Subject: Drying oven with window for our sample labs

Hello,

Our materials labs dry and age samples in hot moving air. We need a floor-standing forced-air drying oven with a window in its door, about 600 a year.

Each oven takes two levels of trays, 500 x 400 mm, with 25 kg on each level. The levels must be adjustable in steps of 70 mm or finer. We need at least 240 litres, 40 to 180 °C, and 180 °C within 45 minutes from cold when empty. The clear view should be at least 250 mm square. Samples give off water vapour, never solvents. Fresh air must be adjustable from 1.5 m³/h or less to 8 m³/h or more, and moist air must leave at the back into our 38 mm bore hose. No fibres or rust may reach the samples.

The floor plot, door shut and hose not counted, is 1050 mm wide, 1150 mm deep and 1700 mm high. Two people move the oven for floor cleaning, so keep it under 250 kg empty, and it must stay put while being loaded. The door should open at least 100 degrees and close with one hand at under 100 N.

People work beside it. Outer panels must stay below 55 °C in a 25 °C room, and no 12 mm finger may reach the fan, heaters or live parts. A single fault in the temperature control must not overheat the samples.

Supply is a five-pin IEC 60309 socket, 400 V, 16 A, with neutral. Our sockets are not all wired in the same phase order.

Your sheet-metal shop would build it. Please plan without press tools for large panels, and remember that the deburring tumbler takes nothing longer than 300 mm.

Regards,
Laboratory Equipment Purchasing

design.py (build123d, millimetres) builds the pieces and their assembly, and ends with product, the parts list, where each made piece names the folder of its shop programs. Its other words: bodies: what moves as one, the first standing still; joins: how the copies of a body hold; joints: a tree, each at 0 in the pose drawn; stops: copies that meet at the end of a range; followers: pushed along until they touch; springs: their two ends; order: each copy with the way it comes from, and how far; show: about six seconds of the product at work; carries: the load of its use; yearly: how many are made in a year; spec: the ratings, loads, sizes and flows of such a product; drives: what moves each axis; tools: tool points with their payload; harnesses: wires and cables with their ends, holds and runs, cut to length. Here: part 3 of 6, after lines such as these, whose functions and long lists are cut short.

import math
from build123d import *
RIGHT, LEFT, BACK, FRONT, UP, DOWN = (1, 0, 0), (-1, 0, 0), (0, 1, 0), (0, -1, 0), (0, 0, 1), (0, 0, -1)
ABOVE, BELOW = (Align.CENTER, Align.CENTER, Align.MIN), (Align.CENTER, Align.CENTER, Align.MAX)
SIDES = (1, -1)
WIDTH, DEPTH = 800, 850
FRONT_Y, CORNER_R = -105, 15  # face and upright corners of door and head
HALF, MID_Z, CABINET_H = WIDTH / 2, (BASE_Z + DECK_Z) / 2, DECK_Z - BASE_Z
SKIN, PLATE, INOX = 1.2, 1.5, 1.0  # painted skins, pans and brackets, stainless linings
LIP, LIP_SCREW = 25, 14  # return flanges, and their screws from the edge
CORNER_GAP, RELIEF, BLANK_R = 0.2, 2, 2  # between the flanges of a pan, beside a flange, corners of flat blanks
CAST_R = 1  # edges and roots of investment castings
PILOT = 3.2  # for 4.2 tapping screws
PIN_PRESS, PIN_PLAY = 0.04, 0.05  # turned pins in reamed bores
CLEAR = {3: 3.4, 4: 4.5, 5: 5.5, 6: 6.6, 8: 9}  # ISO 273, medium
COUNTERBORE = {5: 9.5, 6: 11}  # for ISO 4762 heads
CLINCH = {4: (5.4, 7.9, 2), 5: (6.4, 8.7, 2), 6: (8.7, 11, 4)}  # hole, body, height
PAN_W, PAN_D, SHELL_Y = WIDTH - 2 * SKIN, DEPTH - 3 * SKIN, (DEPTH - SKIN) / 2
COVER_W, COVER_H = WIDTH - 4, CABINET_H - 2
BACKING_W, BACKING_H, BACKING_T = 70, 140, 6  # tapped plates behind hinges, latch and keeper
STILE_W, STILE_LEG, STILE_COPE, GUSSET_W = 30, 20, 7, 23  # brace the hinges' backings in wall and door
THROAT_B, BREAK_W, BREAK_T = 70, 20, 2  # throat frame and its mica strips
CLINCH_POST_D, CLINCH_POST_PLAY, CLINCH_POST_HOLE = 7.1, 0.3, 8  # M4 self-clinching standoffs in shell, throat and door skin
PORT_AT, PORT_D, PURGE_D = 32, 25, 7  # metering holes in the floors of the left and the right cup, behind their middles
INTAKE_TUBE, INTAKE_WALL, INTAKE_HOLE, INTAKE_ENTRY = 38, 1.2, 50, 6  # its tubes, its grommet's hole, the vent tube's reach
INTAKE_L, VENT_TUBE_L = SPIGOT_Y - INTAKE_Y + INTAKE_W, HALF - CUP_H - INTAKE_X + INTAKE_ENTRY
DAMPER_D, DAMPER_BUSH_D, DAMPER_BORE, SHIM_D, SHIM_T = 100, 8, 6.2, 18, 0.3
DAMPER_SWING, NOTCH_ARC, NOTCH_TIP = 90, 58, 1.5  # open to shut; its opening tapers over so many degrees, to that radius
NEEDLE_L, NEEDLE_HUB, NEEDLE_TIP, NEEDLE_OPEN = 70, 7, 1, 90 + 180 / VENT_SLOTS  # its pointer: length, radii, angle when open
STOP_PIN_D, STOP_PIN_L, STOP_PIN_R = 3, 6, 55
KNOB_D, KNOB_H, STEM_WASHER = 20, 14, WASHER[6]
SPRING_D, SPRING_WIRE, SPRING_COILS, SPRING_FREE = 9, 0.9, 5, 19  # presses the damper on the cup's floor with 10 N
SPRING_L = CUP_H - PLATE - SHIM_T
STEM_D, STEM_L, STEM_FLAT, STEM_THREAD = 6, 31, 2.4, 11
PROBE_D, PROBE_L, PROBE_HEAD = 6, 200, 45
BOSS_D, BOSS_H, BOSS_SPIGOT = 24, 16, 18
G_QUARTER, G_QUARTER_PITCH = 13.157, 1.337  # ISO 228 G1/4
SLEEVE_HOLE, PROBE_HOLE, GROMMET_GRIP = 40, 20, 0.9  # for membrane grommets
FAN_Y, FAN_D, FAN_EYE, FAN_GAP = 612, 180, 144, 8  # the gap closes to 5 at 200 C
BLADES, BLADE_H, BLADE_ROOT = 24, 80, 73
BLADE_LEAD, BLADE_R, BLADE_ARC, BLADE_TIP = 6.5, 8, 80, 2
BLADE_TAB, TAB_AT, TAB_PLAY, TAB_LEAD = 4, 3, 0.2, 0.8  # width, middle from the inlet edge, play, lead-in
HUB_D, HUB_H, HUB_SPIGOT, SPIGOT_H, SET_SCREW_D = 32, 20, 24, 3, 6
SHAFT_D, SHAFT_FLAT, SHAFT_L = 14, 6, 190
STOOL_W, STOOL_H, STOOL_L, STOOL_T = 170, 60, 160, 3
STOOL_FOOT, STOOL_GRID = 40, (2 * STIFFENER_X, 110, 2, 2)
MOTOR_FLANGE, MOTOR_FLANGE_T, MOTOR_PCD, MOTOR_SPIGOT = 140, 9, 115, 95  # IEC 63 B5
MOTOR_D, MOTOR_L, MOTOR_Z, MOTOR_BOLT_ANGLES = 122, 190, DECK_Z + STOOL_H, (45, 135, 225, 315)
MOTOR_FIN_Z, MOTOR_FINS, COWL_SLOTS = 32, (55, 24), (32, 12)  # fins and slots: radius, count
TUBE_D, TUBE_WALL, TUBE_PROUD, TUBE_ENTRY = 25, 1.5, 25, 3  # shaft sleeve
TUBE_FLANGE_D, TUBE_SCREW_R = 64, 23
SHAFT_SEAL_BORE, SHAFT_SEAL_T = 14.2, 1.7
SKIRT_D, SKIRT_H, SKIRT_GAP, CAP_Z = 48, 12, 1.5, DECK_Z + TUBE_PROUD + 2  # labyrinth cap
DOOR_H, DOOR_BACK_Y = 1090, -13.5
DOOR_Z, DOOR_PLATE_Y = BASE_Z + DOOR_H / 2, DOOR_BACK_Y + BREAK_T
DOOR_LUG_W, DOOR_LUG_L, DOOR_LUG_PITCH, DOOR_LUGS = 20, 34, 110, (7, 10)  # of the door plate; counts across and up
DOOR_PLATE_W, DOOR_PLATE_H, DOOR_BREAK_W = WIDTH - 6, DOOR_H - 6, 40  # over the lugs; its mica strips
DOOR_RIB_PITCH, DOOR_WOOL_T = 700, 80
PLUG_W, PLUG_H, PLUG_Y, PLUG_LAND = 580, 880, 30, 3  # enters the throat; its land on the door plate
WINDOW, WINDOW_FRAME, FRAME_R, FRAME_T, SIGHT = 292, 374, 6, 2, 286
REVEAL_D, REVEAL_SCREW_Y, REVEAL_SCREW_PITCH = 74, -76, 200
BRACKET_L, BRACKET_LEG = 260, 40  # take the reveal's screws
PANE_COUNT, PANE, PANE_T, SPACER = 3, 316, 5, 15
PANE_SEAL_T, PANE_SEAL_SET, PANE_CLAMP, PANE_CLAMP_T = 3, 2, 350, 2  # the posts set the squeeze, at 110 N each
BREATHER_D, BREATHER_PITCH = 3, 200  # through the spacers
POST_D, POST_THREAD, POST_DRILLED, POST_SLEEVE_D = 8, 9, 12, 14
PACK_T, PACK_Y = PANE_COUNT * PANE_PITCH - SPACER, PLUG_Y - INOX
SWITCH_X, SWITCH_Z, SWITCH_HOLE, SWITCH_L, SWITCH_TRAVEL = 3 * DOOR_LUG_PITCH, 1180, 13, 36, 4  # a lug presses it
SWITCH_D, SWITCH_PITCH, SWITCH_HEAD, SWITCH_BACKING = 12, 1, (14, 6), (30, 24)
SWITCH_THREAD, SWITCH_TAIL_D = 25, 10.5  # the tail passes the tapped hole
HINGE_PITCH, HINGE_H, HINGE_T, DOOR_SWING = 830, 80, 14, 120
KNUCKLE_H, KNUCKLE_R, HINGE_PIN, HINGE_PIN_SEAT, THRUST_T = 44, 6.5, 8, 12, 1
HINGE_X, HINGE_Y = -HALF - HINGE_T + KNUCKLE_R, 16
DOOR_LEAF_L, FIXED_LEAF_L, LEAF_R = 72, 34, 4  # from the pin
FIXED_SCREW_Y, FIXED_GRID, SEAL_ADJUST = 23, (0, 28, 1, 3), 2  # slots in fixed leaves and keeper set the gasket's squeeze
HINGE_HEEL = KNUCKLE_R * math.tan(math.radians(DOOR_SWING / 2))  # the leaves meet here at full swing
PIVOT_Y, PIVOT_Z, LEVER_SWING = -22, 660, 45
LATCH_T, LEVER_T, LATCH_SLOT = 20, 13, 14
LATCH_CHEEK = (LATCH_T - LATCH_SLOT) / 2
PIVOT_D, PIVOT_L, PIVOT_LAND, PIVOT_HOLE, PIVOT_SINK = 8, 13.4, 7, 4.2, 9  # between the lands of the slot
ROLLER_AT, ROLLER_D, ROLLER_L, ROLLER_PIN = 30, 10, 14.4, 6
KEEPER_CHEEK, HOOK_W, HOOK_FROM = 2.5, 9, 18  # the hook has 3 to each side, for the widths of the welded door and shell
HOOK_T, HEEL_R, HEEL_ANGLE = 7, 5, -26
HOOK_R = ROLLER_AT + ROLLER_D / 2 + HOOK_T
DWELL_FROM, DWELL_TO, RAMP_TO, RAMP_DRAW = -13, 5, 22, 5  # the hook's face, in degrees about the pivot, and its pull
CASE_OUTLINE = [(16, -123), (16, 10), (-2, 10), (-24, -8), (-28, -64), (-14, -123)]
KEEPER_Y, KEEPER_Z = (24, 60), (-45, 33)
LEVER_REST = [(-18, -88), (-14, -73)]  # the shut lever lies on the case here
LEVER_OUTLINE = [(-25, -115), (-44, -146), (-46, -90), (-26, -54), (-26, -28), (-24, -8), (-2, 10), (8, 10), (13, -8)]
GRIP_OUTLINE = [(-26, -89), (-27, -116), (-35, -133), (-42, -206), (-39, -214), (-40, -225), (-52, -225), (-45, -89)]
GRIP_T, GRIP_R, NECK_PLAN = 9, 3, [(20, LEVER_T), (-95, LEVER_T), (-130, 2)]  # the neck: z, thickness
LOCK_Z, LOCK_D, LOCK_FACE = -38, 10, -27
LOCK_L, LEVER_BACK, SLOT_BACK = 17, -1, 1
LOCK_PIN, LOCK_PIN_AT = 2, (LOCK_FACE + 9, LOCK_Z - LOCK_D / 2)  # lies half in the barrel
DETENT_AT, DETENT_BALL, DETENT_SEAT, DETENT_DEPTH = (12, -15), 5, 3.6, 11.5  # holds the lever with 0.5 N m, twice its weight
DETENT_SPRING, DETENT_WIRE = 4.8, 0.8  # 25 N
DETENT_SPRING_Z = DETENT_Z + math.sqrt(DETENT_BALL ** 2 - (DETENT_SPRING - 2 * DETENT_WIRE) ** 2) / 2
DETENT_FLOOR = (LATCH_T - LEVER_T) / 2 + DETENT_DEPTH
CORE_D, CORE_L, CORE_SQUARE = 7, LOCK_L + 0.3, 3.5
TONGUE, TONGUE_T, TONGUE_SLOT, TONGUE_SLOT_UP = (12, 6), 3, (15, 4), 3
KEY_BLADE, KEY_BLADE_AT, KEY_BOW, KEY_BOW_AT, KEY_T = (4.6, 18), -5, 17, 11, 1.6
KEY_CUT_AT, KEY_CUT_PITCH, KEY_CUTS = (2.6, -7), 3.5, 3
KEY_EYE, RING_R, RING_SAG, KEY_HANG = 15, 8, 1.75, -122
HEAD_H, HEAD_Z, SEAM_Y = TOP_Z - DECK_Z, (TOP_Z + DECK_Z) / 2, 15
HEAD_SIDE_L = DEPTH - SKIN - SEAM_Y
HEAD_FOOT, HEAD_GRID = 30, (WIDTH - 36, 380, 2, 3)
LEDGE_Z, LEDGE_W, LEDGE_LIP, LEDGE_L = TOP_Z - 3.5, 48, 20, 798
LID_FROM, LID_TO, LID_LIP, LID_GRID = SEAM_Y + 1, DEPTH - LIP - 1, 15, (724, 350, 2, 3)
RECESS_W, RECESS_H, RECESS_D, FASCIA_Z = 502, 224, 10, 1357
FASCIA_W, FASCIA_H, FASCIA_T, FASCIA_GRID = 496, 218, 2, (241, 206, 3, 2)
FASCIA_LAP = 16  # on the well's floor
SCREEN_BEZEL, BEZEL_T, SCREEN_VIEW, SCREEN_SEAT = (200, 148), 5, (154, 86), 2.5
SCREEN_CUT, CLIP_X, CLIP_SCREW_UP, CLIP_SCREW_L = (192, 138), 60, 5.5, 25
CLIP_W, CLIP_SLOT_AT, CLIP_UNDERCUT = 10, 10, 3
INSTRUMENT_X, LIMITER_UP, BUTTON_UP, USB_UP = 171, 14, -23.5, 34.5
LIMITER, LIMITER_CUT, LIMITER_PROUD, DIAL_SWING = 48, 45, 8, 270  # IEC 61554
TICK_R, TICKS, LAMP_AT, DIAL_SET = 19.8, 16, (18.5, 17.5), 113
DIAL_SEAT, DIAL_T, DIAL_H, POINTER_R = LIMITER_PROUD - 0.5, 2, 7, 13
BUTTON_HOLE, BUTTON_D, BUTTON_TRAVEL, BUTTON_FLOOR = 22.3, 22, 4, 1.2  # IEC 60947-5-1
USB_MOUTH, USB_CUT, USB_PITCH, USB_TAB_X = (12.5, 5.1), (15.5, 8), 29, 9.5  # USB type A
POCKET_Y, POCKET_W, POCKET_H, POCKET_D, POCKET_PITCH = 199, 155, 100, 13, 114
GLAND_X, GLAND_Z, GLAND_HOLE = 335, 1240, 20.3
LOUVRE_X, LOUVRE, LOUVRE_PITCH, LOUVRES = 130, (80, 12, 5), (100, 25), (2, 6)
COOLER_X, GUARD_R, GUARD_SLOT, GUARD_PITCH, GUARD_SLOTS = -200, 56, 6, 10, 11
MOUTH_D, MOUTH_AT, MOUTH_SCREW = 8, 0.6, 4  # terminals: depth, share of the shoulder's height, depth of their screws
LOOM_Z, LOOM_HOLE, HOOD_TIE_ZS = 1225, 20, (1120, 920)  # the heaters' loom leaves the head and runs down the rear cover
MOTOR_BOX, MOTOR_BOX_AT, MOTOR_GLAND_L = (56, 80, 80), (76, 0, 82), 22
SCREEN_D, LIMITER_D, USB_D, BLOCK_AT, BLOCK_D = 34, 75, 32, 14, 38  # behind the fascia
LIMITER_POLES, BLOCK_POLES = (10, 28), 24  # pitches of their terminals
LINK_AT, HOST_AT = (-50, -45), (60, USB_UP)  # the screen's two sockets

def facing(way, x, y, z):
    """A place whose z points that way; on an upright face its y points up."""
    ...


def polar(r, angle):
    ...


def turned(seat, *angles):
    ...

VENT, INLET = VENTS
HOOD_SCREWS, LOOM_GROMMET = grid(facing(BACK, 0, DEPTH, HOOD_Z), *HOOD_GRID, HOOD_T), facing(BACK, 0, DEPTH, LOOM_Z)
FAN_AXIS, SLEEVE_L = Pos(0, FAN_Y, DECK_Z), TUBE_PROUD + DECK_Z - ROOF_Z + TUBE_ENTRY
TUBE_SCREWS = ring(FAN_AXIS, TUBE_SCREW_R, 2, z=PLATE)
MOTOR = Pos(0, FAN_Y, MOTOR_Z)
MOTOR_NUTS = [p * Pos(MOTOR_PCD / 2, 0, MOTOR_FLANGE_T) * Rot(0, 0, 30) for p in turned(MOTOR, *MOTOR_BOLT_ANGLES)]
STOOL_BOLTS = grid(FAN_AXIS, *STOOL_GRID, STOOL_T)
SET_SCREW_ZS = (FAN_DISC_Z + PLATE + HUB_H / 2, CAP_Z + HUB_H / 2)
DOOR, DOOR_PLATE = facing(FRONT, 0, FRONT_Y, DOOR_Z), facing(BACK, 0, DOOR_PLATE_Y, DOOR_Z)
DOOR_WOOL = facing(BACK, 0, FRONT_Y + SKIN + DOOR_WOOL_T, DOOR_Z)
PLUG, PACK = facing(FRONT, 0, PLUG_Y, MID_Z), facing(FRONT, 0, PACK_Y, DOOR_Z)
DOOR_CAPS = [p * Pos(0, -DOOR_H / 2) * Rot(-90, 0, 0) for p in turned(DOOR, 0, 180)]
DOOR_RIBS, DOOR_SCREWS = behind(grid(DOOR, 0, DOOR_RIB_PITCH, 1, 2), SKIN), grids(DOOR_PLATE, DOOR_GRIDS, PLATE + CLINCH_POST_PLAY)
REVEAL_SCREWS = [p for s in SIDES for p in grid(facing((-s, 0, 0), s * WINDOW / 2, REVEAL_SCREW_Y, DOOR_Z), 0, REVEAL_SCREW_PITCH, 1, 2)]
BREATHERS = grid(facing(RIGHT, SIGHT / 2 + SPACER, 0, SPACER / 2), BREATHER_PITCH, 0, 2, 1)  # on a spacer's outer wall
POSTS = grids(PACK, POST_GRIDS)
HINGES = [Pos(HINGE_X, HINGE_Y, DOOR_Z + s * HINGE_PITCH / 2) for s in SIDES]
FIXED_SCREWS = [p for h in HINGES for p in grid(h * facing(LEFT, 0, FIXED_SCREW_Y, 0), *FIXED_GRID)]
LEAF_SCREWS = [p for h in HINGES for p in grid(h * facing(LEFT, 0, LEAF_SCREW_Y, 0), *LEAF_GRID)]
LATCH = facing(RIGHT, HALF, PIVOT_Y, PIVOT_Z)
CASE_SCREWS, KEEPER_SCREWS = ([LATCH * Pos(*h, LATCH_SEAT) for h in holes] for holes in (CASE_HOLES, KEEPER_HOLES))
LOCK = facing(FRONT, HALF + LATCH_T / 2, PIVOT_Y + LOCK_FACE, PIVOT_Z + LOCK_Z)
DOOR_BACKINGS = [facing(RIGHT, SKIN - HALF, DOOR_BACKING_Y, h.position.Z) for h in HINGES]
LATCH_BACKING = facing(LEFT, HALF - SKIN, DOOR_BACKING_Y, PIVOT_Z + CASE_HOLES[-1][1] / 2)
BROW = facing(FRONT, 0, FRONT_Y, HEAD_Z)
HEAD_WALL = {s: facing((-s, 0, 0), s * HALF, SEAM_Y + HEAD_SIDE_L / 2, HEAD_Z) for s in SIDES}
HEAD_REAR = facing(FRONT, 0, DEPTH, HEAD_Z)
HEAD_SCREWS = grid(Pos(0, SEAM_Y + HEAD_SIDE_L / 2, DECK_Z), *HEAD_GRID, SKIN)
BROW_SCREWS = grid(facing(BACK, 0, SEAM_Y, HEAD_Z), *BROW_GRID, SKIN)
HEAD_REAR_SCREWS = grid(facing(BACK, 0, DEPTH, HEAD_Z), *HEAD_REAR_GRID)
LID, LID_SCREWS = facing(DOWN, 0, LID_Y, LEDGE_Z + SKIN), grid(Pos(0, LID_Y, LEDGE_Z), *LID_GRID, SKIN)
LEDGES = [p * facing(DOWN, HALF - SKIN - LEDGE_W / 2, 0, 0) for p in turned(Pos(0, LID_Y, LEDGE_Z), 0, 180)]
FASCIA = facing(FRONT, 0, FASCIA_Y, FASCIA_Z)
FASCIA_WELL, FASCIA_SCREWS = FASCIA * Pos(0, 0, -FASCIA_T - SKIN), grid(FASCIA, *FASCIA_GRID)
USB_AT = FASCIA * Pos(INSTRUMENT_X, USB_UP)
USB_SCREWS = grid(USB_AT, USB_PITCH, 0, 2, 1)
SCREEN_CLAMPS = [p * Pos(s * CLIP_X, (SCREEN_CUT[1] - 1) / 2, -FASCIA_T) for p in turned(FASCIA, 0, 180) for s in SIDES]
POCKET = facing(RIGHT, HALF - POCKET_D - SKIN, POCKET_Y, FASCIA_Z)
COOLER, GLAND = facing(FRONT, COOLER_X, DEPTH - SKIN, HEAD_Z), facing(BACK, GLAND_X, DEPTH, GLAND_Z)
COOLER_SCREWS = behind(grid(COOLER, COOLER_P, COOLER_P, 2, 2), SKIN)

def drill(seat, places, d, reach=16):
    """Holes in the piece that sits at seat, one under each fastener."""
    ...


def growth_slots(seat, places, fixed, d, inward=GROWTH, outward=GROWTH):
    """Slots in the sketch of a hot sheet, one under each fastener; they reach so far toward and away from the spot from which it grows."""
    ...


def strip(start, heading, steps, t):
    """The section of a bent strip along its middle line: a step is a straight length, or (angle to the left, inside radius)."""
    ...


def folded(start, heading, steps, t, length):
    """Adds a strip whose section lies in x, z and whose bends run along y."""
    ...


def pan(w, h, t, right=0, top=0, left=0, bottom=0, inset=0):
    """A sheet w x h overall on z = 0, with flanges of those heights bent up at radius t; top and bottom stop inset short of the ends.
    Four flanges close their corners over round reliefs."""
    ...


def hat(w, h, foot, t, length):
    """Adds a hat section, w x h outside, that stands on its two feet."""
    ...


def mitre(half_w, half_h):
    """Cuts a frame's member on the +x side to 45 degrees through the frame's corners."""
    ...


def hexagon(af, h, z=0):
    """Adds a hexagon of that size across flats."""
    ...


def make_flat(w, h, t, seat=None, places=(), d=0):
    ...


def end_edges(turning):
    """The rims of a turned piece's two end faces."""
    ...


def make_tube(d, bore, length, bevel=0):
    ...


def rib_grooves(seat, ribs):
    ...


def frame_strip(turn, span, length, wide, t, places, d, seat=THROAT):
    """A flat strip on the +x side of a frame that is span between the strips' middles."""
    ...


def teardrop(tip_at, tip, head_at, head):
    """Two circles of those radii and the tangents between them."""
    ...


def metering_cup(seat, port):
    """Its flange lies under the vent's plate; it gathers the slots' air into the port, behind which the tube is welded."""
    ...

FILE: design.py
def make_inlet_cup():
    with BuildPart() as cup:
        add(metering_cup(INLET, PORT_D))
        Hole(DAMPER_BORE / 2)
    return cup.part


def make_vent_tube():
    return make_tube(INTAKE_TUBE, INTAKE_TUBE - 2 * INTAKE_WALL, VENT_TUBE_L)


def stem_hole():
    """Keys a sheet to the flat on the knob's stem."""
    with BuildSketch() as hole:
        Circle(STEM_D / 2 + PIN_PLAY)
        with Locations((STEM_FLAT + PIN_PLAY, 0)):
            Rectangle(STEM_D, STEM_D, align=(Align.MIN, Align.CENTER), mode=Mode.SUBTRACT)
    return hole.sketch


def make_damper():
    """Lies on the inlet cup's floor. Turned clockwise, its tapered opening narrows the port evenly, and at last laps it all round."""
    key, notch = stem_hole(), teardrop(polar(-PORT_AT, NOTCH_ARC), NOTCH_TIP, (-PORT_AT, 0), PORT_D / 2)
    with BuildPart() as damper:
        with BuildSketch():
            Circle(DAMPER_D / 2)
            add([key, notch], mode=Mode.SUBTRACT)
        extrude(amount=PLATE)
    return damper.part


def make_damper_pointer():
    key, blank = stem_hole(), teardrop(polar(NEEDLE_L, NEEDLE_OPEN), NEEDLE_TIP, (0, 0), NEEDLE_HUB)
    with BuildPart() as pointer:
        with BuildSketch():
            add(blank)
            add(key, mode=Mode.SUBTRACT)
        extrude(amount=PLATE)
    return pointer.part


def make_damper_stop():
    with BuildPart() as pin:
        Cylinder(STOP_PIN_D / 2, STOP_PIN_L, align=ABOVE)
        chamfer(pin.edges().sort_by(Axis.Z)[-1], 0.3)
    return pin.part


def make_damper_bush():
    """Runs dry; with the shim behind it, it keeps the stainless stem and spring from galling on the stainless plate."""
    return make_tube(DAMPER_BUSH_D, DAMPER_BORE, PLATE - 2 * PIN_PLAY)


def make_damper_knob():
    """Knurled, with an M6 stem whose flat drives pointer and damper."""
    with BuildPart() as knob:
        Cylinder(KNOB_D / 2, KNOB_H, align=ABOVE)
        chamfer(knob.edges().sort_by(Axis.Z)[-1], 1.5)
        chamfer(knob.edges().sort_by(Axis.Z)[0], 0.5)
        Cylinder(STEM_D / 2, STEM_L, align=BELOW)
        chamfer(knob.edges().sort_by(Axis.Z)[0], 0.8)
        with Locations((STEM_FLAT + 2, 0)):
            Box(4, 2 * STEM_D, STEM_L, align=BELOW, mode=Mode.SUBTRACT)
    return knob.part


def make_damper_spring():
    return make_tube(SPRING_D, SPRING_D - 2 * SPRING_WIRE, SPRING_L)  # coils of round wire


# ---- Fan and probes
def impeller_end(bore):
    """The vanes' tabs stand in its slots, and are plug-welded from outside."""
    with BuildPart() as end:
        with BuildSketch():
            Circle(FAN_D / 2)
            Circle(bore / 2, mode=Mode.SUBTRACT)
            with PolarLocations(BLADE_ROOT + TAB_AT, BLADES):
                Rectangle(BLADE_TAB + TAB_PLAY, INOX + TAB_PLAY, mode=Mode.SUBTRACT)
        extrude(amount=PLATE)
    return end.part


def make_impeller_disc():
    return impeller_end(HUB_SPIGOT + 0.2)


def make_impeller_ring():
    return impeller_end(FAN_EYE)


def make_impeller_vane():
    with BuildPart() as blade:  # curved forward: the wheel turns clockwise from above
        extrude(strip((0, 0), 0, [BLADE_LEAD, (-BLADE_ARC, BLADE_R), BLADE_TIP], INOX), BLADE_H, UP)
        with Locations((TAB_AT, 0, BLADE_H / 2)):
            Box(BLADE_TAB, INOX, BLADE_H + 2 * PLATE)
        levels = blade.edges().filter_by(Axis.Y).group_by(Axis.Z)
        chamfer(levels[0] + levels[-1], TAB_LEAD)
    return blade.part


def shaft_collar(outline):
    """A turned piece on the motor shaft, with an M6 set screw."""
    with BuildPart() as collar:
        with BuildSketch(Plane.XZ):
            Polygon(*outline, (HUB_D / 2, HUB_H - 1), (HUB_D / 2 - 1, HUB_H), (SHAFT_D / 2 + 0.5, HUB_H), (SHAFT_D / 2, HUB_H - 0.5),
                    align=None)
        revolve(axis=Axis.Z)
        with Locations(facing(FRONT, 0, 0, HUB_H / 2)):
            Cylinder(SET_SCREW_D / 2, HUB_D, align=ABOVE, mode=Mode.SUBTRACT)
    return collar.part


def make_impeller_hub():
    bore, spigot = SHAFT_D / 2, HUB_SPIGOT / 2
    return shaft_collar([(bore, 0.5 - SPIGOT_H), (bore + 0.5, -SPIGOT_H), (spigot - 0.5, -SPIGOT_H), (spigot, 0.5 - SPIGOT_H), (spigot, 0),
                         (HUB_D / 2, 0)])


def make_shaft_cap():
    """Its skirt overhangs the sleeve without touching; it keeps the seal down, and sheds the shaft's heat below the motor."""
    inside, outside = TUBE_D / 2 + SKIRT_GAP, SKIRT_D / 2
    return shaft_collar([(SHAFT_D / 2, 0), (inside, 0), (inside, -SKIRT_H), (outside, -SKIRT_H), (outside, 3), (HUB_D / 2, 3)])

def make_shaft_seal():
    """Floats on the sleeve's end, under the cap, and keeps the chamber's hot, moist air from the switchgear."""
    return make_tube(TUBE_D, SHAFT_SEAL_BORE, SHAFT_SEAL_T)


def make_shaft_sleeve():
    return make_tube(TUBE_D, TUBE_D - 2 * TUBE_WALL, SLEEVE_L)


def make_tube_flange():
    with BuildPart() as flange:
        add(make_tube(TUBE_FLANGE_D, TUBE_D + 0.1, PLATE))
        drill(FAN_AXIS, TUBE_SCREWS, CLEAR[4])
    return flange.part


def make_motor_stool():
    with BuildPart() as stool:
        hat(STOOL_W, STOOL_H, STOOL_FOOT, STOOL_T, STOOL_L)
        Hole(MOTOR_SPIGOT / 2 + 0.15)
        drill(FAN_AXIS, MOTOR_NUTS, CLEAR[8])
        drill(FAN_AXIS, STOOL_BOLTS, CLEAR[6])
    return stool.part


def make_motor_case():
    with BuildPart() as case:
        Cylinder(MOTOR_FLANGE / 2, MOTOR_FLANGE_T, align=ABOVE)
        drill(MOTOR, MOTOR_NUTS, 10)
        Cylinder(MOTOR_SPIGOT / 2, 3, align=BELOW)
        Cylinder(46, 40, align=ABOVE)
        with BuildSketch(Plane.XY.offset(MOTOR_FIN_Z)):  # finned housing
            Circle(54)
            with PolarLocations(*MOTOR_FINS):
                Rectangle(11, 2.5)
        extrude(amount=110)
        with Locations((0, 0, MOTOR_L)):  # fan cowl and its grille
            Cylinder(MOTOR_D / 2, 49, align=BELOW)
        fillet(case.edges().sort_by(Axis.Z)[-1], 6)
        with Locations((0, 0, MOTOR_L)), PolarLocations(*COWL_SLOTS):
            Box(28, 5, 6, mode=Mode.SUBTRACT)
        with Locations(MOTOR_BOX_AT):  # terminal box with its M16 gland
            Box(*MOTOR_BOX)
            with Locations(facing(RIGHT, MOTOR_BOX[0] / 2, 0, 0)):
                Cylinder(11, 5, align=ABOVE)
                Cylinder(9.5, MOTOR_GLAND_L, align=ABOVE)
        Cylinder(SHAFT_D / 2 + 0.05, 2 * MOTOR_L - 20, mode=Mode.SUBTRACT)
    return case.part


def make_motor_shaft():
    with BuildPart() as shaft:
        with Locations((0, 0, -SHAFT_L)):
            Cylinder(SHAFT_D / 2 - 0.01, SHAFT_L + MOTOR_L - 12, align=ABOVE)
        chamfer(shaft.edges().sort_by(Axis.Z)[0], 0.8)
        with Locations(*[facing(FRONT, 0, -SHAFT_FLAT, z - MOTOR_Z) for z in SET_SCREW_ZS]):
            Box(SHAFT_D, 12, 3, align=ABOVE, mode=Mode.SUBTRACT)
    return shaft.part


def make_probe_boss():
    with BuildPart() as boss:
        Cylinder(BOSS_D / 2, BOSS_H, align=ABOVE)
        Cylinder(BOSS_SPIGOT / 2, PLATE, align=BELOW)
        Hole(G_QUARTER / 2)
        chamfer(end_edges(boss), 0.4)
    return boss.part


def make_thermocouple():
    with BuildPart() as probe:
        Cylinder(PROBE_D / 2, PROBE_L, align=BELOW)
        Cylinder(G_QUARTER / 2, 12, align=BELOW)
        hexagon(17, 6.8)
        Cylinder(3.75, PROBE_HEAD, align=ABOVE)
    return probe.part


def make_membrane_grommet(hole, bore):
    """Its rim grips the liner's sheet; its thin cone hugs the tube and follows it."""
    r, tube = hole / 2, bore / 2 - GROMMET_GRIP
    with BuildPart() as grommet:
        with BuildSketch(Plane.XZ):
            Polygon((r - 2, -INOX - 2), (r, -INOX - 2), (r + 1.2, -INOX), (r, -INOX), (r, 0), (r + 3, 0), (r + 3, 2), (r - 2, 2),
                    align=None)
            Polygon((tube, -INOX - 1), (r - 2, 1), (r - 2, 2), (tube, -INOX), align=None)
        revolve(axis=Axis.Z)
    return grommet.part


# ---- Door and window
def round_front(depth, height):
    """Adds a skin with its face on z = 0, two round corners and a return flange on each side."""
    tight, wide, side = (90, SKIN), (90, CORNER_R - SKIN), depth - CORNER_R - 2 * SKIN
    folded((HALF - LIP, SKIN / 2 - depth), 0, [LIP - 2 * SKIN, tight, side, wide, WIDTH - 2 * CORNER_R, wide, side, tight, LIP - 2 * SKIN],
           SKIN, height)


def end_cap(depth):
    """Closes such a skin; its flange lies between the returns."""
    with BuildPart() as cap:
        with Locations((0, (depth + SKIN) / 2)):
            add(pan(PAN_W, depth - SKIN, SKIN, top=LIP, inset=LIP - 1))
        fillet(cap.edges().filter_by(Axis.Z).group_by(Axis.Y)[0], CORNER_R - SKIN)
    return cap.part


def make_door_skin():
    with BuildPart() as skin:
        round_front(DOOR_BACK_Y - FRONT_Y, DOOR_H)
        Box(WINDOW + 4, WINDOW + 4, 10, mode=Mode.SUBTRACT)
        drill(DOOR, DOOR_SCREWS, CLINCH_POST_D)
        drill(DOOR, LEAF_SCREWS, CLEAR[6])
        drill(DOOR, CASE_SCREWS, CLEAR[5])
        drill(DOOR, [LATCH], CLEAR[4])
    return skin.part


def make_door_cap():
    with BuildPart() as cap:
        add(end_cap(DOOR_BACK_Y - FRONT_Y))
        drill(DOOR_CAPS[0], DOOR_SCREWS, CLINCH_POST_D)
    return cap.part


def make_door_backing():
    return make_flat(BACKING_W, BACKING_H, BACKING_T, DOOR_BACKINGS[0], LEAF_SCREWS, 6)


def make_door_gusset():
    """Carries a backing's load across the skin's round corner into the door's face."""
    with BuildPart() as gusset:
        with BuildSketch() as blank:
            Rectangle(GUSSET_W, DOOR_BACK_Y - FRONT_Y - 2 * SKIN - 2 * CORNER_GAP, align=Align.MIN)
            chamfer(blank.vertices().group_by(Axis.X)[0].sort_by(Axis.Y)[-1], RELIEF)
            fillet(blank.vertices().sort_by_distance((0, 0))[0], CORNER_R - SKIN)
        extrude(amount=PLATE)
    return gusset.part


def make_latch_backing():
    with BuildPart() as backing:
        Box(BACKING_W, BACKING_H, BACKING_T, align=ABOVE)
        drill(LATCH_BACKING, CASE_SCREWS, 5, 30)
        drill(LATCH_BACKING, [LATCH], 4)
    return backing.part


def make_door_plate():
    """The gasket seals on it. Only its narrow lugs reach the skin, over mica; they slide on standoffs, under washers."""
    with BuildPart() as plate:
        with BuildSketch() as blank:
            Rectangle(DOOR_PLATE_W - 2 * DOOR_LUG_L, DOOR_PLATE_H - 2 * DOOR_LUG_L)
            with GridLocations(DOOR_LUG_PITCH, 0, DOOR_LUGS[0], 1):
                Rectangle(DOOR_LUG_W, DOOR_PLATE_H)
            with GridLocations(0, DOOR_LUG_PITCH, 1, DOOR_LUGS[1]):
                Rectangle(DOOR_PLATE_W, DOOR_LUG_W)
            fillet(blank.vertices(), BLANK_R / 2)
            with Locations((0, MID_Z - DOOR_Z)):
                RectangleRounded(PLUG_W - 2 * PLUG_LAND, PLUG_H - 2 * PLUG_LAND, PLUG_LAND, mode=Mode.SUBTRACT)
            growth_slots(DOOR_PLATE, DOOR_SCREWS, (0, 0), CLINCH_POST_D + CLINCH_POST_PLAY)
        extrude(amount=PLATE)
    return plate.part


def make_long_door_break():
    return frame_strip(0, DOOR_PLATE_W - DOOR_BREAK_W, DOOR_PLATE_H, DOOR_BREAK_W, BREAK_T, DOOR_SCREWS, CLINCH_POST_HOLE, DOOR_PLATE)


def make_short_door_break():
    length = DOOR_PLATE_W - 2 * DOOR_BREAK_W - 1
    return frame_strip(90, DOOR_PLATE_H - DOOR_BREAK_W, length, DOOR_BREAK_W, BREAK_T, DOOR_SCREWS, CLINCH_POST_HOLE, DOOR_PLATE)


def make_door_pan():
    with BuildPart() as plug:
        add(pan(PLUG_W, PLUG_H, INOX, *[PLUG_Y - DOOR_PLATE_Y - PLATE] * 4))
        with Locations((0, DOOR_Z - MID_Z)):
            Box(SIGHT, SIGHT, 10, mode=Mode.SUBTRACT)
        drill(PLUG, POSTS, CLEAR[4])
    return plug.part


def make_door_wool():
    with BuildPart() as wool:
        Box(WIDTH - 2 * LIP - 1, DOOR_H - 2 * LIP - 1, DOOR_WOOL_T, align=BELOW)
        Box(PANE_CLAMP + 1, PANE_CLAMP + 1, 300, mode=Mode.SUBTRACT)
        rib_grooves(DOOR_WOOL, DOOR_RIBS)
    return wool.part


def make_plug_wool():
    with BuildPart() as wool:
        with Locations((0, MID_Z - DOOR_Z)):
            Box(PLUG_W - 3 * PLUG_LAND, PLUG_H - 3 * PLUG_LAND, PACK_Y - FRONT_Y - SKIN - DOOR_WOOL_T, align=ABOVE)
        Box(PANE_CLAMP + 2, PANE_CLAMP + 2, 300, mode=Mode.SUBTRACT)
    return wool.part


def make_window_frame():
    with BuildPart() as frame:
        with BuildSketch():
            RectangleRounded(WINDOW_FRAME, WINDOW_FRAME, FRAME_R)
            Rectangle(WINDOW, WINDOW, mode=Mode.SUBTRACT)
        extrude(amount=FRAME_T)
    return frame.part


def make_window_reveal():
    with BuildPart() as reveal:
        extrude(strip(((WINDOW + SKIN) / 2, -WINDOW / 2), 90, [WINDOW - SKIN, (90, SKIN), WINDOW], SKIN), REVEAL_D, DOWN)
        drill(DOOR, REVEAL_SCREWS, CLEAR[4])
    return reveal.part


def make_window_bracket():
    with BuildPart() as bracket:
        folded((WINDOW / 2 + SKIN + LIP, -SKIN - PLATE / 2), 180, [LIP - 2 * PLATE, (90, PLATE), BRACKET_LEG], PLATE, BRACKET_L)
        drill(DOOR, REVEAL_SCREWS, PILOT)
    return bracket.part


def make_pane():
    return make_flat(PANE, PANE, PANE_T)


def make_pane_seal():
    with BuildPart() as seal:
        Box(PANE, PANE, PANE_SEAL_T, align=ABOVE)
        Box(SIGHT + 2, SIGHT + 2, 10, mode=Mode.SUBTRACT)
    return seal.part


def make_pane_spacer():
    """Its breathers vent the welded frame, and let the air between the panes expand into the door."""
    with BuildPart() as spacer:
        with BuildSketch(Plane.XZ), Locations(((SIGHT + SPACER) / 2, SPACER / 2)):
            Rectangle(SPACER, SPACER)
            Rectangle(SPACER - 2 * INOX, SPACER - 2 * INOX, mode=Mode.SUBTRACT)
        extrude(amount=PANE, both=True)
        mitre(SIGHT / 2, SIGHT / 2)
        drill(Pos(), BREATHERS, BREATHER_D)
    return spacer.part


def make_pane_post():
    with BuildPart() as post:
        Cylinder(POST_D / 2, PACK_T, align=ABOVE)
        with Locations((0, 0, 0), (0, 0, PACK_T)):  # M4 at each end
            Cylinder(2, 2 * POST_THREAD, mode=Mode.SUBTRACT)
            Cylinder(1.65, 2 * POST_DRILLED, mode=Mode.SUBTRACT)
        chamfer(end_edges(post), 0.3)
    return post.part


def make_post_sleeve():
    return make_tube(POST_SLEEVE_D, POST_D, PACK_T - 0.2)


def make_pane_clamp():
    with BuildPart() as clamp:
        Box(PANE_CLAMP, PANE_CLAMP, PANE_CLAMP_T, align=ABOVE)
        Box(SIGHT, SIGHT, 10, mode=Mode.SUBTRACT)
        drill(PACK, POSTS, CLEAR[4])
    return clamp.part


# ---- Hinges and latch
def counterbore(seat, places, size, travel=0):
    """Cast with the piece; with a travel, it is a slot that lets the piece shift so far each way."""
    planes = [Plane(seat.inverse() * p) for p in places]
    for d, depth in ((CLEAR[size], -LATCH_T), (COUNTERBORE[size], LATCH_T)):
        with BuildSketch(*planes) as mouths:
            if travel:
                SlotCenterToCenter(2 * travel, d)
            else:
                Circle(d / 2)
        extrude(mouths.sketch, depth, planes[0].z_dir, mode=Mode.SUBTRACT)


def make_fixed_leaf():
    with BuildPart() as leaf:
        with Locations((-KNUCKLE_R, HINGE_HEEL)):
            Box(HINGE_T, FIXED_LEAF_L - HINGE_HEEL, HINGE_H, align=(Align.MIN, Align.MIN, Align.CENTER))
        fillet(leaf.edges().filter_by(Axis.X).group_by(Axis.Y)[-1], LEAF_R)
        fillet(leaf.edges().group_by(Axis.X)[0].sort_by(Axis.Y)[1:], CAST_R)
        Box(2 * KNUCKLE_R, HINGE_HEEL, KNUCKLE_H, align=(Align.CENTER, Align.MIN, Align.CENTER))
        fillet(leaf.edges().filter_by(Axis.X).sort_by_distance((0, HINGE_HEEL))[:2], CAST_R)
        Cylinder(KNUCKLE_R, KNUCKLE_H)
        with Locations((0, 0, KNUCKLE_H / 2)):
            CounterSinkHole(HINGE_PIN / 2, HINGE_PIN / 2 + 0.3, counter_sink_angle=90)
        counterbore(HINGES[0], FIXED_SCREWS, 6, SEAL_ADJUST)
    return leaf.part


def make_door_leaf():
    with BuildPart() as leaf:
        with Locations((-KNUCKLE_R, -DOOR_LEAF_L)):
            Box(HINGE_T, DOOR_LEAF_L - HINGE_Y + DOOR_BACK_Y, HINGE_H, align=(Align.MIN, Align.MIN, Align.CENTER))
            Box(2 * KNUCKLE_R, DOOR_LEAF_L, HINGE_H, align=(Align.MIN, Align.MIN, Align.CENTER))
        fillet(leaf.edges().filter_by(Axis.X).group_by(Axis.Y)[0], LEAF_R)
        Cylinder(KNUCKLE_R, HINGE_H)
        with BuildSketch(Plane.YZ), Locations((0, KNUCKLE_H / 2 + THRUST_T)):  # takes the knuckle and, over it, the thrust washer
            RectangleRounded(2 * HINGE_HEEL + 2, KNUCKLE_H + 2 * THRUST_T, CAST_R, align=(Align.CENTER, Align.MAX))
        extrude(amount=HINGE_T, both=True, mode=Mode.SUBTRACT)
        with Locations((0, 0, HINGE_H / 2)):
            CounterSinkHole(HINGE_PIN / 2, HINGE_PIN / 2 + 0.5, counter_sink_angle=90)
        counterbore(HINGES[0], LEAF_SCREWS, 6)
    return leaf.part


def seated_pin(d, length, seat, head):
    """A pin from z = 0 downward: its seat is pressed in, the rest runs free."""
    tight, free = (d + PIN_PRESS) / 2, (d - PIN_PLAY) / 2
    with BuildPart() as pin:
        with BuildSketch(Plane.XZ):
            Polygon((0, -length), (free, -length), (free, -seat), (tight, 0.3 - seat), (tight, 0), *head, align=None)
        revolve(axis=Axis.Z)
        chamfer(end_edges(pin), d / 10)
    return pin.part


def make_hinge_pin():
    return seated_pin(HINGE_PIN, HINGE_H, HINGE_PIN_SEAT, [(KNUCKLE_R - 0.5, 0), (KNUCKLE_R - 0.5, 3), (0, 3)])


def make_thrust_washer():
    return make_tube(2 * KNUCKLE_R, HINGE_PIN + 0.2, THRUST_T)


def lever_slot():
    """The room between the case's cheeks; its floor stops the lever at both ends."""
    heel_stop = polar(HOOK_R - HEEL_R, HEEL_ANGLE - LEVER_SWING).Y - HEEL_R
    with BuildPart() as slot:
        with BuildSketch(Plane.XY.offset(LATCH_CHEEK)):
            Polygon((20, heel_stop), (20, 20), (-40, 20), (-40, -130), (-8, -130), *LEVER_REST, (SLOT_BACK, -50), (SLOT_BACK, heel_stop),
                    align=None)
        extrude(amount=LATCH_SLOT)
        fillet(slot.faces().filter_by(Axis.Z).edges(), CAST_R)
    return slot.part


def tongue_slot():
    """Through the lever and the case's inner cheek: the locked tongue lies in both, and holds the lever in shear."""
    with BuildSketch() as slot, Locations((LOCK_FACE + CORE_L + TONGUE_T / 2, LOCK_Z + TONGUE_SLOT_UP)):
        SlotOverall(*TONGUE_SLOT, rotation=90)
    return slot.sketch


def make_latch_case():
    slot = lever_slot()
    with BuildPart() as case:
        with BuildSketch() as side:
            Polygon(*CASE_OUTLINE, align=None)
            fillet(side.vertices().sort_by(Axis.X)[:2], 20)
            fillet(side.vertices().group_by(Axis.Y)[0] + side.vertices().group_by(Axis.Y)[-1], 2 * CAST_R)
        extrude(amount=LATCH_T)
        fillet(case.edges().group_by(Axis.Z)[-1], CAST_R)
        add(slot, mode=Mode.SUBTRACT)
        with BuildSketch(Plane.XY.offset(LATCH_T / 2)) as lands:  # the pivot sleeve is clamped between them
            add(side.sketch)
            with Locations((0, -PIVOT_LAND)):
                Rectangle(100, 50, align=(Align.CENTER, Align.MIN), mode=Mode.INTERSECT)
        extrude(amount=LATCH_SLOT / 2, both=True)
        extrude(lands.sketch, PIVOT_L / 2, both=True, mode=Mode.SUBTRACT)
        extrude(tongue_slot(), LATCH_CHEEK, mode=Mode.SUBTRACT)
        with Locations(*[p * Pos(*DETENT_AT) for p in turned(Pos(), 0, -LEVER_SWING)]):  # the ball's seats, shut and open
            Cylinder(DETENT_SEAT / 2, LATCH_T, mode=Mode.SUBTRACT)
        counterbore(LATCH, CASE_SCREWS, 5)
        with Locations((0, 0, LATCH_T)):
            CounterSinkHole(PIVOT_HOLE / 2, PIVOT_SINK / 2, counter_sink_angle=90)
    return case.part


def lever_casting():
    dwell, heel = ROLLER_AT + ROLLER_D / 2, polar(HOOK_R - HEEL_R, HEEL_ANGLE)
    under = heel + polar(HEEL_R, -90)
    with BuildPart() as grip:
        with BuildSketch() as side:
            Polygon(*GRIP_OUTLINE, align=None)
            fillet(side.vertices(), 5)
        extrude(amount=GRIP_T / 2, both=True)
        fillet(grip.faces().filter_by(Axis.Z).edges(), GRIP_R)
    with BuildPart() as lever:
        with BuildSketch() as head:
            with BuildLine():
                CenterArc((0, 0), dwell, DWELL_FROM, DWELL_TO - DWELL_FROM)  # concentric, so the gasket cannot turn the lever
                Polyline(polar(dwell, DWELL_TO), polar(dwell + RAMP_DRAW, RAMP_TO), polar(HOOK_R, RAMP_TO - 1))  # draws the door in
                CenterArc((0, 0), HOOK_R, HEEL_ANGLE, RAMP_TO - 1 - HEEL_ANGLE)
                CenterArc(heel, HEEL_R, -90, 90 + HEEL_ANGLE)
                Polyline(under, (LEVER_BACK + 3, under.Y), (LEVER_BACK, under.Y - 3), (LEVER_BACK, -47), (-10, -58), LEVER_REST[0])
                FilletPolyline(LEVER_REST[0], *LEVER_OUTLINE, polar(dwell, DWELL_FROM), radius=5)
            make_face()
            fillet(head.vertices().sort_by_distance(polar(dwell, DWELL_FROM))[0], 3)
            fillet(head.vertices().sort_by_distance(polar(HOOK_R, RAMP_TO))[:2], 0.8)
        extrude(amount=LEVER_T / 2, both=True)
        with Locations(*[(HOOK_FROM + HOOK_R / 2, 0, s * (HOOK_W + LEVER_T) / 2) for s in SIDES]):  # the hook is thinner
            Box(HOOK_R, 2 * HOOK_R, LEVER_T, mode=Mode.SUBTRACT)
        cheeks = lever.faces().filter_by(Axis.Z).sort_by(Axis.Z)
        fillet(cheeks[0].edges() + cheeks[-1].edges(), CAST_R)
        with BuildSketch(Plane.YZ):  # the head runs out into the thinner grip
            Polygon(*[(z, s * t / 2) for s in (-1, 1) for z, t in NECK_PLAN[::s]], align=None)
        extrude(amount=80, both=True, mode=Mode.INTERSECT)
        add(grip.part)
        extrude(tongue_slot(), LEVER_T, both=True, mode=Mode.SUBTRACT)
    return lever.part


def make_latch_lever():
    casting = lever_casting()
    with BuildPart() as lever:
        add(casting)
        Hole(PIVOT_D / 2)
        with Locations((LOCK_FACE, LOCK_Z)):
            Cylinder(LOCK_D / 2, 2 * (SLOT_BACK - LOCK_FACE), rotation=(0, 90, 0), mode=Mode.SUBTRACT)
        with Locations(LOCK_PIN_AT):
            Hole(LOCK_PIN / 2)
        with Locations((*DETENT_AT, -LEVER_T / 2)):
            Cylinder(DETENT_BALL / 2 + PIN_PLAY, DETENT_DEPTH, align=ABOVE, mode=Mode.SUBTRACT)
    return lever.part


def make_detent_ball():
    """Keeps the raised lever up, so that its hook passes under the roller as the door shuts."""
    with BuildPart() as ball:
        Sphere(DETENT_BALL / 2)
    return ball.part


def make_detent_spring():
    length = DETENT_FLOOR - DETENT_SPRING_Z
    return make_tube(DETENT_SPRING, DETENT_SPRING - 2 * DETENT_WIRE, length)  # five coils of round wire, 10.6 long when free


def make_lock_pin():
    """The barrel is pushed straight into lever and tongue; this pin keeps it in, and from turning."""
    with BuildPart() as pin:
        Cylinder(LOCK_PIN / 2, LEVER_T - 1)
    return pin.part


def make_pivot_sleeve():
    return make_tube(PIVOT_D - PIN_PLAY, PIVOT_HOLE, PIVOT_L, 0.3)


def hook_pocket():
    """The room in the keeper through which the hook swings."""
    with BuildPart() as pocket:
        with BuildSketch(Plane.XY.offset(KEEPER_CHEEK)) as path:
            Circle(HOOK_R + 1.5)
            with Locations((0, 17)):
                Rectangle(100, 50, align=(Align.CENTER, Align.MIN), mode=Mode.SUBTRACT)
            fillet(path.vertices().group_by(Axis.Y)[-1], 2 * CAST_R)
        extrude(amount=LATCH_T - 2 * KEEPER_CHEEK)
        fillet(pocket.faces().filter_by(Axis.Z).edges(), CAST_R)
    return pocket.part


def make_keeper():
    pocket = hook_pocket()
    with BuildPart() as keeper:
        with Locations((KEEPER_Y[0], KEEPER_Z[0])):
            Box(KEEPER_Y[1] - KEEPER_Y[0], KEEPER_Z[1] - KEEPER_Z[0], LATCH_T, align=Align.MIN)
        fillet(keeper.edges().filter_by_position(Axis.Z, 1, LATCH_T), CAST_R)
        add(pocket, mode=Mode.SUBTRACT)
        with Locations((ROLLER_AT, 0)):
            Hole(ROLLER_PIN / 2)
        counterbore(LATCH, KEEPER_SCREWS, 5, SEAL_ADJUST)
    return keeper.part


def make_roller_pin():
    return seated_pin(ROLLER_PIN, LATCH_T, KEEPER_CHEEK, [(0, 0)])


def make_keeper_roller():
    return make_tube(ROLLER_D, ROLLER_PIN, ROLLER_L, 0.3)


def make_lock_barrel():
    with BuildPart() as barrel:
        Cylinder(LOCK_D / 2, LOCK_L, align=ABOVE)
        with Locations((0, 0, LOCK_L)):  # the bezel seats on the lever
            Cylinder(6.2, 1, align=BELOW)
        Hole(CORE_D / 2 + PIN_PLAY)
        drill(LOCK * Pos(0, 0, -LOCK_L), [LATCH * Pos(*LOCK_PIN_AT)], LOCK_PIN, LATCH_T)
    return barrel.part


def make_lock_core():
    with BuildPart() as core:
        Cylinder(CORE_D / 2, CORE_L, align=BELOW)
        Box(CORE_SQUARE, CORE_SQUARE, CORE_L + TONGUE_T, align=BELOW)
        Box(KEY_T + 2 * PIN_PLAY, KEY_BLADE[0] + 2 * PIN_PLAY, KEY_BLADE[1] / 2 - KEY_BLADE_AT, align=BELOW, mode=Mode.SUBTRACT)
    return core.part


def make_lock_tongue():
    with BuildPart() as tongue:
        with BuildSketch():
            with Locations((0, (TONGUE[0] - TONGUE[1]) / 2)):
                SlotOverall(*TONGUE, rotation=90)
            Rectangle(CORE_SQUARE, CORE_SQUARE, mode=Mode.SUBTRACT)
        extrude(amount=-TONGUE_T)
    return tongue.part


def make_key():
    with BuildPart() as key:
        with BuildSketch(Plane.YZ):
            with Locations((0, KEY_BLADE_AT)):
                Rectangle(*KEY_BLADE)
            with Locations((0, KEY_BOW_AT)):
                Circle(KEY_BOW / 2)
            with Locations((0, KEY_EYE)):
                Circle(2.5, mode=Mode.SUBTRACT)
            with Locations(KEY_CUT_AT), GridLocations(0, KEY_CUT_PITCH, 1, KEY_CUTS):
                Circle(1.3, mode=Mode.SUBTRACT)
        extrude(amount=KEY_T / 2, both=True)
    return key.part


def make_key_ring():
    with BuildPart() as loop:
        Torus(RING_R, 0.6)
    return loop.part


def make_door_switch():
    with BuildPart() as switch:
        hexagon(*SWITCH_HEAD)
        Cylinder(SWITCH_D / 2, SWITCH_THREAD, align=BELOW)
        Cylinder(SWITCH_TAIL_D / 2, SWITCH_L, align=BELOW)
        Cylinder(3.05, 24, mode=Mode.SUBTRACT)
    return switch.part


def make_switch_plunger():
    with BuildPart() as plunger:
        Cylinder(3, -2 * (DOOR_PLATE_Y + PLATE))
        fillet(plunger.edges().sort_by(Axis.Z)[-1], 2)
    return plunger.part


# ---- Control head
def make_head_front():
    with BuildPart() as front:
        round_front(SEAM_Y - FRONT_Y, HEAD_H)
        with Locations((0, FASCIA_Z - HEAD_Z)):
            Box(RECESS_W, RECESS_H, 10, mode=Mode.SUBTRACT)
        drill(BROW, BROW_SCREWS, CLINCH[5][0])
    return front.part


def make_head_cap():
    return end_cap(SEAM_Y - FRONT_Y)


def make_head_side(side):
    with BuildPart() as wall:
        add(pan(HEAD_SIDE_L, HEAD_H, SKIN, LIP, LIP, LIP, HEAD_FOOT))
        drill(HEAD_WALL[side], HEAD_SCREWS + BROW_SCREWS, CLEAR[5])
        drill(HEAD_WALL[side], HEAD_REAR_SCREWS, PILOT)
        if side > 0:
            with Locations(HEAD_WALL[side].inverse() * POCKET):
                Box(POCKET_W, POCKET_H, 40, mode=Mode.SUBTRACT)
    return wall.part


def make_head_right():
    return make_head_side(1)


def make_head_left():
    return make_head_side(-1)


def louvre_hood():
    l, w, h = LOUVRE
    with BuildPart() as hood:
        with BuildSketch(Plane.YZ):
            Polygon((-w / 2, 0), (-w / 2, -h), (w / 2, 0), (w / 2, SKIN), (-w / 2, SKIN), align=None)
        extrude(amount=l / 2, both=True)
        with BuildSketch(Plane.XZ):
            Polygon((-l / 2, SKIN), (-l / 2, 0), (h - l / 2, -h), (l / 2 - h, -h), (l / 2, 0), (l / 2, SKIN), align=None)
        extrude(amount=w, both=True, mode=Mode.INTERSECT)
    return hood.part


def head_rear_blank():
    with BuildPart() as rear:
        add(pan(COVER_W, HEAD_H, SKIN, top=LIP, bottom=LIP, inset=HEAD_FOOT - 1.5))
        drill(HEAD_REAR, HEAD_REAR_SCREWS + COOLER_SCREWS, CLEAR[4])
        drill(HEAD_REAR, [GLAND], GLAND_HOLE)
        drill(HEAD_REAR, [LOOM_GROMMET], LOOM_HOLE)
        drill(HEAD_REAR, HOOD_SCREWS, PILOT)
        with BuildSketch():  # finger guard of the cooling fan
            for k in range(GUARD_SLOTS):
                y = (k - GUARD_SLOTS // 2) * GUARD_PITCH
                with Locations((COOLER_X, y)):
                    SlotOverall(2 * round(math.sqrt(GUARD_R ** 2 - y ** 2)), GUARD_SLOT)
        extrude(amount=SKIN, mode=Mode.SUBTRACT)
    return rear.part


def make_head_rear():
    blank, hood = head_rear_blank(), louvre_hood()
    with BuildPart() as rear:
        add(blank)
        for z, mode in ((0, Mode.ADD), (SKIN, Mode.SUBTRACT)):
            with Locations((LOUVRE_X, 0, z)), GridLocations(*LOUVRE_PITCH, *LOUVRES):
                add(hood, mode=mode)
    return rear.part


def make_lid_ledge():
    with BuildPart() as ledge:
        add(pan(LEDGE_W, LEDGE_L, PLATE, right=LEDGE_LIP))
        drill(LEDGES[0], LID_SCREWS, CLINCH[4][0])
    return ledge.part


def make_lid():
    with BuildPart() as lid:
        add(pan(WIDTH - 2 * LIP - 2, LID_TO - LID_FROM, SKIN, top=LID_LIP, bottom=LID_LIP, inset=LIP))
        drill(LID, LID_SCREWS, CLEAR[4])
    return lid.part


def make_fascia_well():
    with BuildPart() as well:
        add(pan(RECESS_W + 2 * SKIN, RECESS_H + 2 * SKIN, SKIN, *[RECESS_D] * 4))
        Box(FASCIA_W - 2 * FASCIA_LAP, FASCIA_H - 2 * FASCIA_LAP, 10, mode=Mode.SUBTRACT)
        drill(FASCIA_WELL, FASCIA_SCREWS, CLINCH[4][0])
    return well.part

def make_fascia():
    with BuildPart() as fascia:
        with BuildSketch():
            RectangleRounded(FASCIA_W, FASCIA_H, BLANK_R)
            Rectangle(*SCREEN_CUT, mode=Mode.SUBTRACT)
            with Locations((-INSTRUMENT_X, LIMITER_UP)):
                Rectangle(LIMITER_CUT, LIMITER_CUT, mode=Mode.SUBTRACT)
            with Locations((INSTRUMENT_X, BUTTON_UP)):
                Circle(BUTTON_HOLE / 2, mode=Mode.SUBTRACT)
            with Locations((INSTRUMENT_X, USB_UP)):
                Rectangle(*USB_CUT, mode=Mode.SUBTRACT)
        extrude(amount=-FASCIA_T)
        drill(FASCIA, FASCIA_SCREWS, CLEAR[4])
        drill(FASCIA, USB_SCREWS, CLEAR[3])
    return fascia.part


def make_touch_panel():
    w, h = SCREEN_BEZEL
    with BuildPart() as panel:
        with BuildSketch():
            RectangleRounded(w, h, 3)
        extrude(amount=BEZEL_T)
        chamfer(panel.edges().group_by(Axis.Z)[-1], 1)
        with Locations((0, 0, BEZEL_T)):
            Box(w - 15, h - 14, 1.6, mode=Mode.SUBTRACT)
            Box(*SCREEN_VIEW, 2 * (BEZEL_T - SCREEN_SEAT), mode=Mode.SUBTRACT)
        Box(SCREEN_CUT[0] - 1, SCREEN_CUT[1] - 1, SCREEN_D, align=BELOW)
        with Locations((*LINK_AT, -SCREEN_D)):  # five-way header, 5.08 pitch: supply and RS-485
            Box(26, 9, 16, mode=Mode.SUBTRACT)
        with Locations((*HOST_AT, -SCREEN_D)):
            Box(*USB_MOUTH, 24, mode=Mode.SUBTRACT)
        with Locations(*[FASCIA.inverse() * p for p in SCREEN_CLAMPS]):  # undercut slots for the clips
            with Locations((0, 0, -CLIP_SLOT_AT)):
                Box(CLIP_W + TAB_PLAY, 8, 6, align=BELOW, mode=Mode.SUBTRACT)
            with Locations((0, -CLIP_UNDERCUT, -CLIP_SLOT_AT)):
                Box(CLIP_W + TAB_PLAY, 2, 9, align=BELOW, mode=Mode.SUBTRACT)
    return panel.part


def make_touch_screen():
    return make_flat(*SCREEN_VIEW, 1.5)


def make_panel_clip():
    with BuildPart() as clip:
        with BuildSketch(Plane.YZ):
            Polygon((0, -8), (0, -13), (-4, -13), (-4, -18.5), (-2, -18.5), (-2, -16), (0, -16), (0, -20), (10, -20), (10, -8), align=None)
        extrude(amount=CLIP_W / 2, both=True)
        with Locations((0, CLIP_SCREW_UP)):
            Hole(2)
    return clip.part


def make_limiter():
    with BuildPart() as limiter:
        Box(LIMITER, LIMITER, LIMITER_PROUD, align=ABOVE)
        fillet(limiter.edges().filter_by(Axis.Z), 1)
        Box(LIMITER_CUT - 0.4, LIMITER_CUT - 0.4, LIMITER_D, align=BELOW)
        with Locations((0, 0, -LIMITER_D)), GridLocations(*LIMITER_POLES, 4, 2):  # screw terminals
            Box(6, 6, 2 * MOUTH_D, mode=Mode.SUBTRACT)
        with Locations((0, 0, LIMITER_PROUD)):
            Box(LIMITER - 3, LIMITER - 3, 1.2, mode=Mode.SUBTRACT)
            with PolarLocations(TICK_R, TICKS, 90 - DIAL_SWING / 2, DIAL_SWING, endpoint=True):  # scale, 0 to 300 C
                Box(2.4, 0.5, 1.8, mode=Mode.SUBTRACT)
            with Locations(LAMP_AT):  # output lamp
                Cylinder(1.2, 1, align=BELOW)
            Cylinder(3.05, 16, mode=Mode.SUBTRACT)
    return limiter.part


def make_limiter_dial():
    with BuildPart() as dial:
        Cylinder(17.5, DIAL_T, align=ABOVE)
        with Locations((0, 0, DIAL_T)):
            Cylinder(13.5, 1, mode=Mode.SUBTRACT)
            with Locations(Rot(0, 0, 90 + DIAL_SWING / 2 - DIAL_SET) * Pos(POINTER_R, 0)):  # pointer
                Box(9, 0.8, 1.8, mode=Mode.SUBTRACT)
        Cone(9, 8, DIAL_H, align=ABOVE)
        Cylinder(3, 7, align=BELOW)
    return dial.part


def make_dial_cap():
    with BuildPart() as cap:
        Cone(6.8, 6, 0.8, align=ABOVE)
    return cap.part


def make_limiter_clip():
    with BuildPart() as clip:
        Box(LIMITER + 4, LIMITER + 10, 12, align=BELOW)
        Box(LIMITER_CUT - 0.4, LIMITER_CUT - 0.4, 30, mode=Mode.SUBTRACT)
    return clip.part


def make_button_barrel():
    with BuildPart() as barrel:
        Cylinder(15, 11, align=ABOVE)
        chamfer(barrel.edges().sort_by(Axis.Z)[-1], 1.5)
        Cylinder(BUTTON_D / 2, 18, align=BELOW)
        with Locations((0, 0, BUTTON_FLOOR)):
            Cylinder(11.4, 20, align=ABOVE, mode=Mode.SUBTRACT)
    return barrel.part


def make_power_button():
    with BuildPart() as button:
        with Locations((0, 0, BUTTON_FLOOR + BUTTON_TRAVEL)):
            Cylinder(11.25, 6.5, align=ABOVE)
        fillet(button.edges().sort_by(Axis.Z)[-1], 1.2)
    return button.part


def make_button_nut():
    return make_tube(28, BUTTON_D, 5)


def make_button_block():
    with BuildPart() as block:
        Box(30, 40, 10, align=BELOW)
        Box(20, 38, BLOCK_D, align=BELOW)
        with Locations((0, 0, -BLOCK_D)), GridLocations(0, BLOCK_POLES, 1, 2):  # screw terminals
            Box(6, 6, 2 * MOUTH_D, mode=Mode.SUBTRACT)
        Cylinder(BUTTON_D / 2, 8, mode=Mode.SUBTRACT)
    return block.part


def make_usb_socket():
    with BuildPart() as socket:
        with BuildSketch(Plane.XY.offset(-FASCIA_T)):
            SlotOverall(USB_PITCH + 10, 12)
        extrude(amount=-9)
        Box(15, 7.5, USB_D, align=BELOW)
        Box(*USB_MOUTH, 18, mode=Mode.SUBTRACT)
        drill(USB_AT, USB_SCREWS, 3)
    return socket.part


def make_usb_cap():
    with BuildPart() as cap:
        with BuildSketch():
            RectangleRounded(20, 11, 1.5)
            with Locations((USB_TAB_X, 0)):
                RectangleRounded(4, 6, 1)
        extrude(amount=3)
        Box(*USB_MOUTH, 7, align=BELOW)
    return cap.part
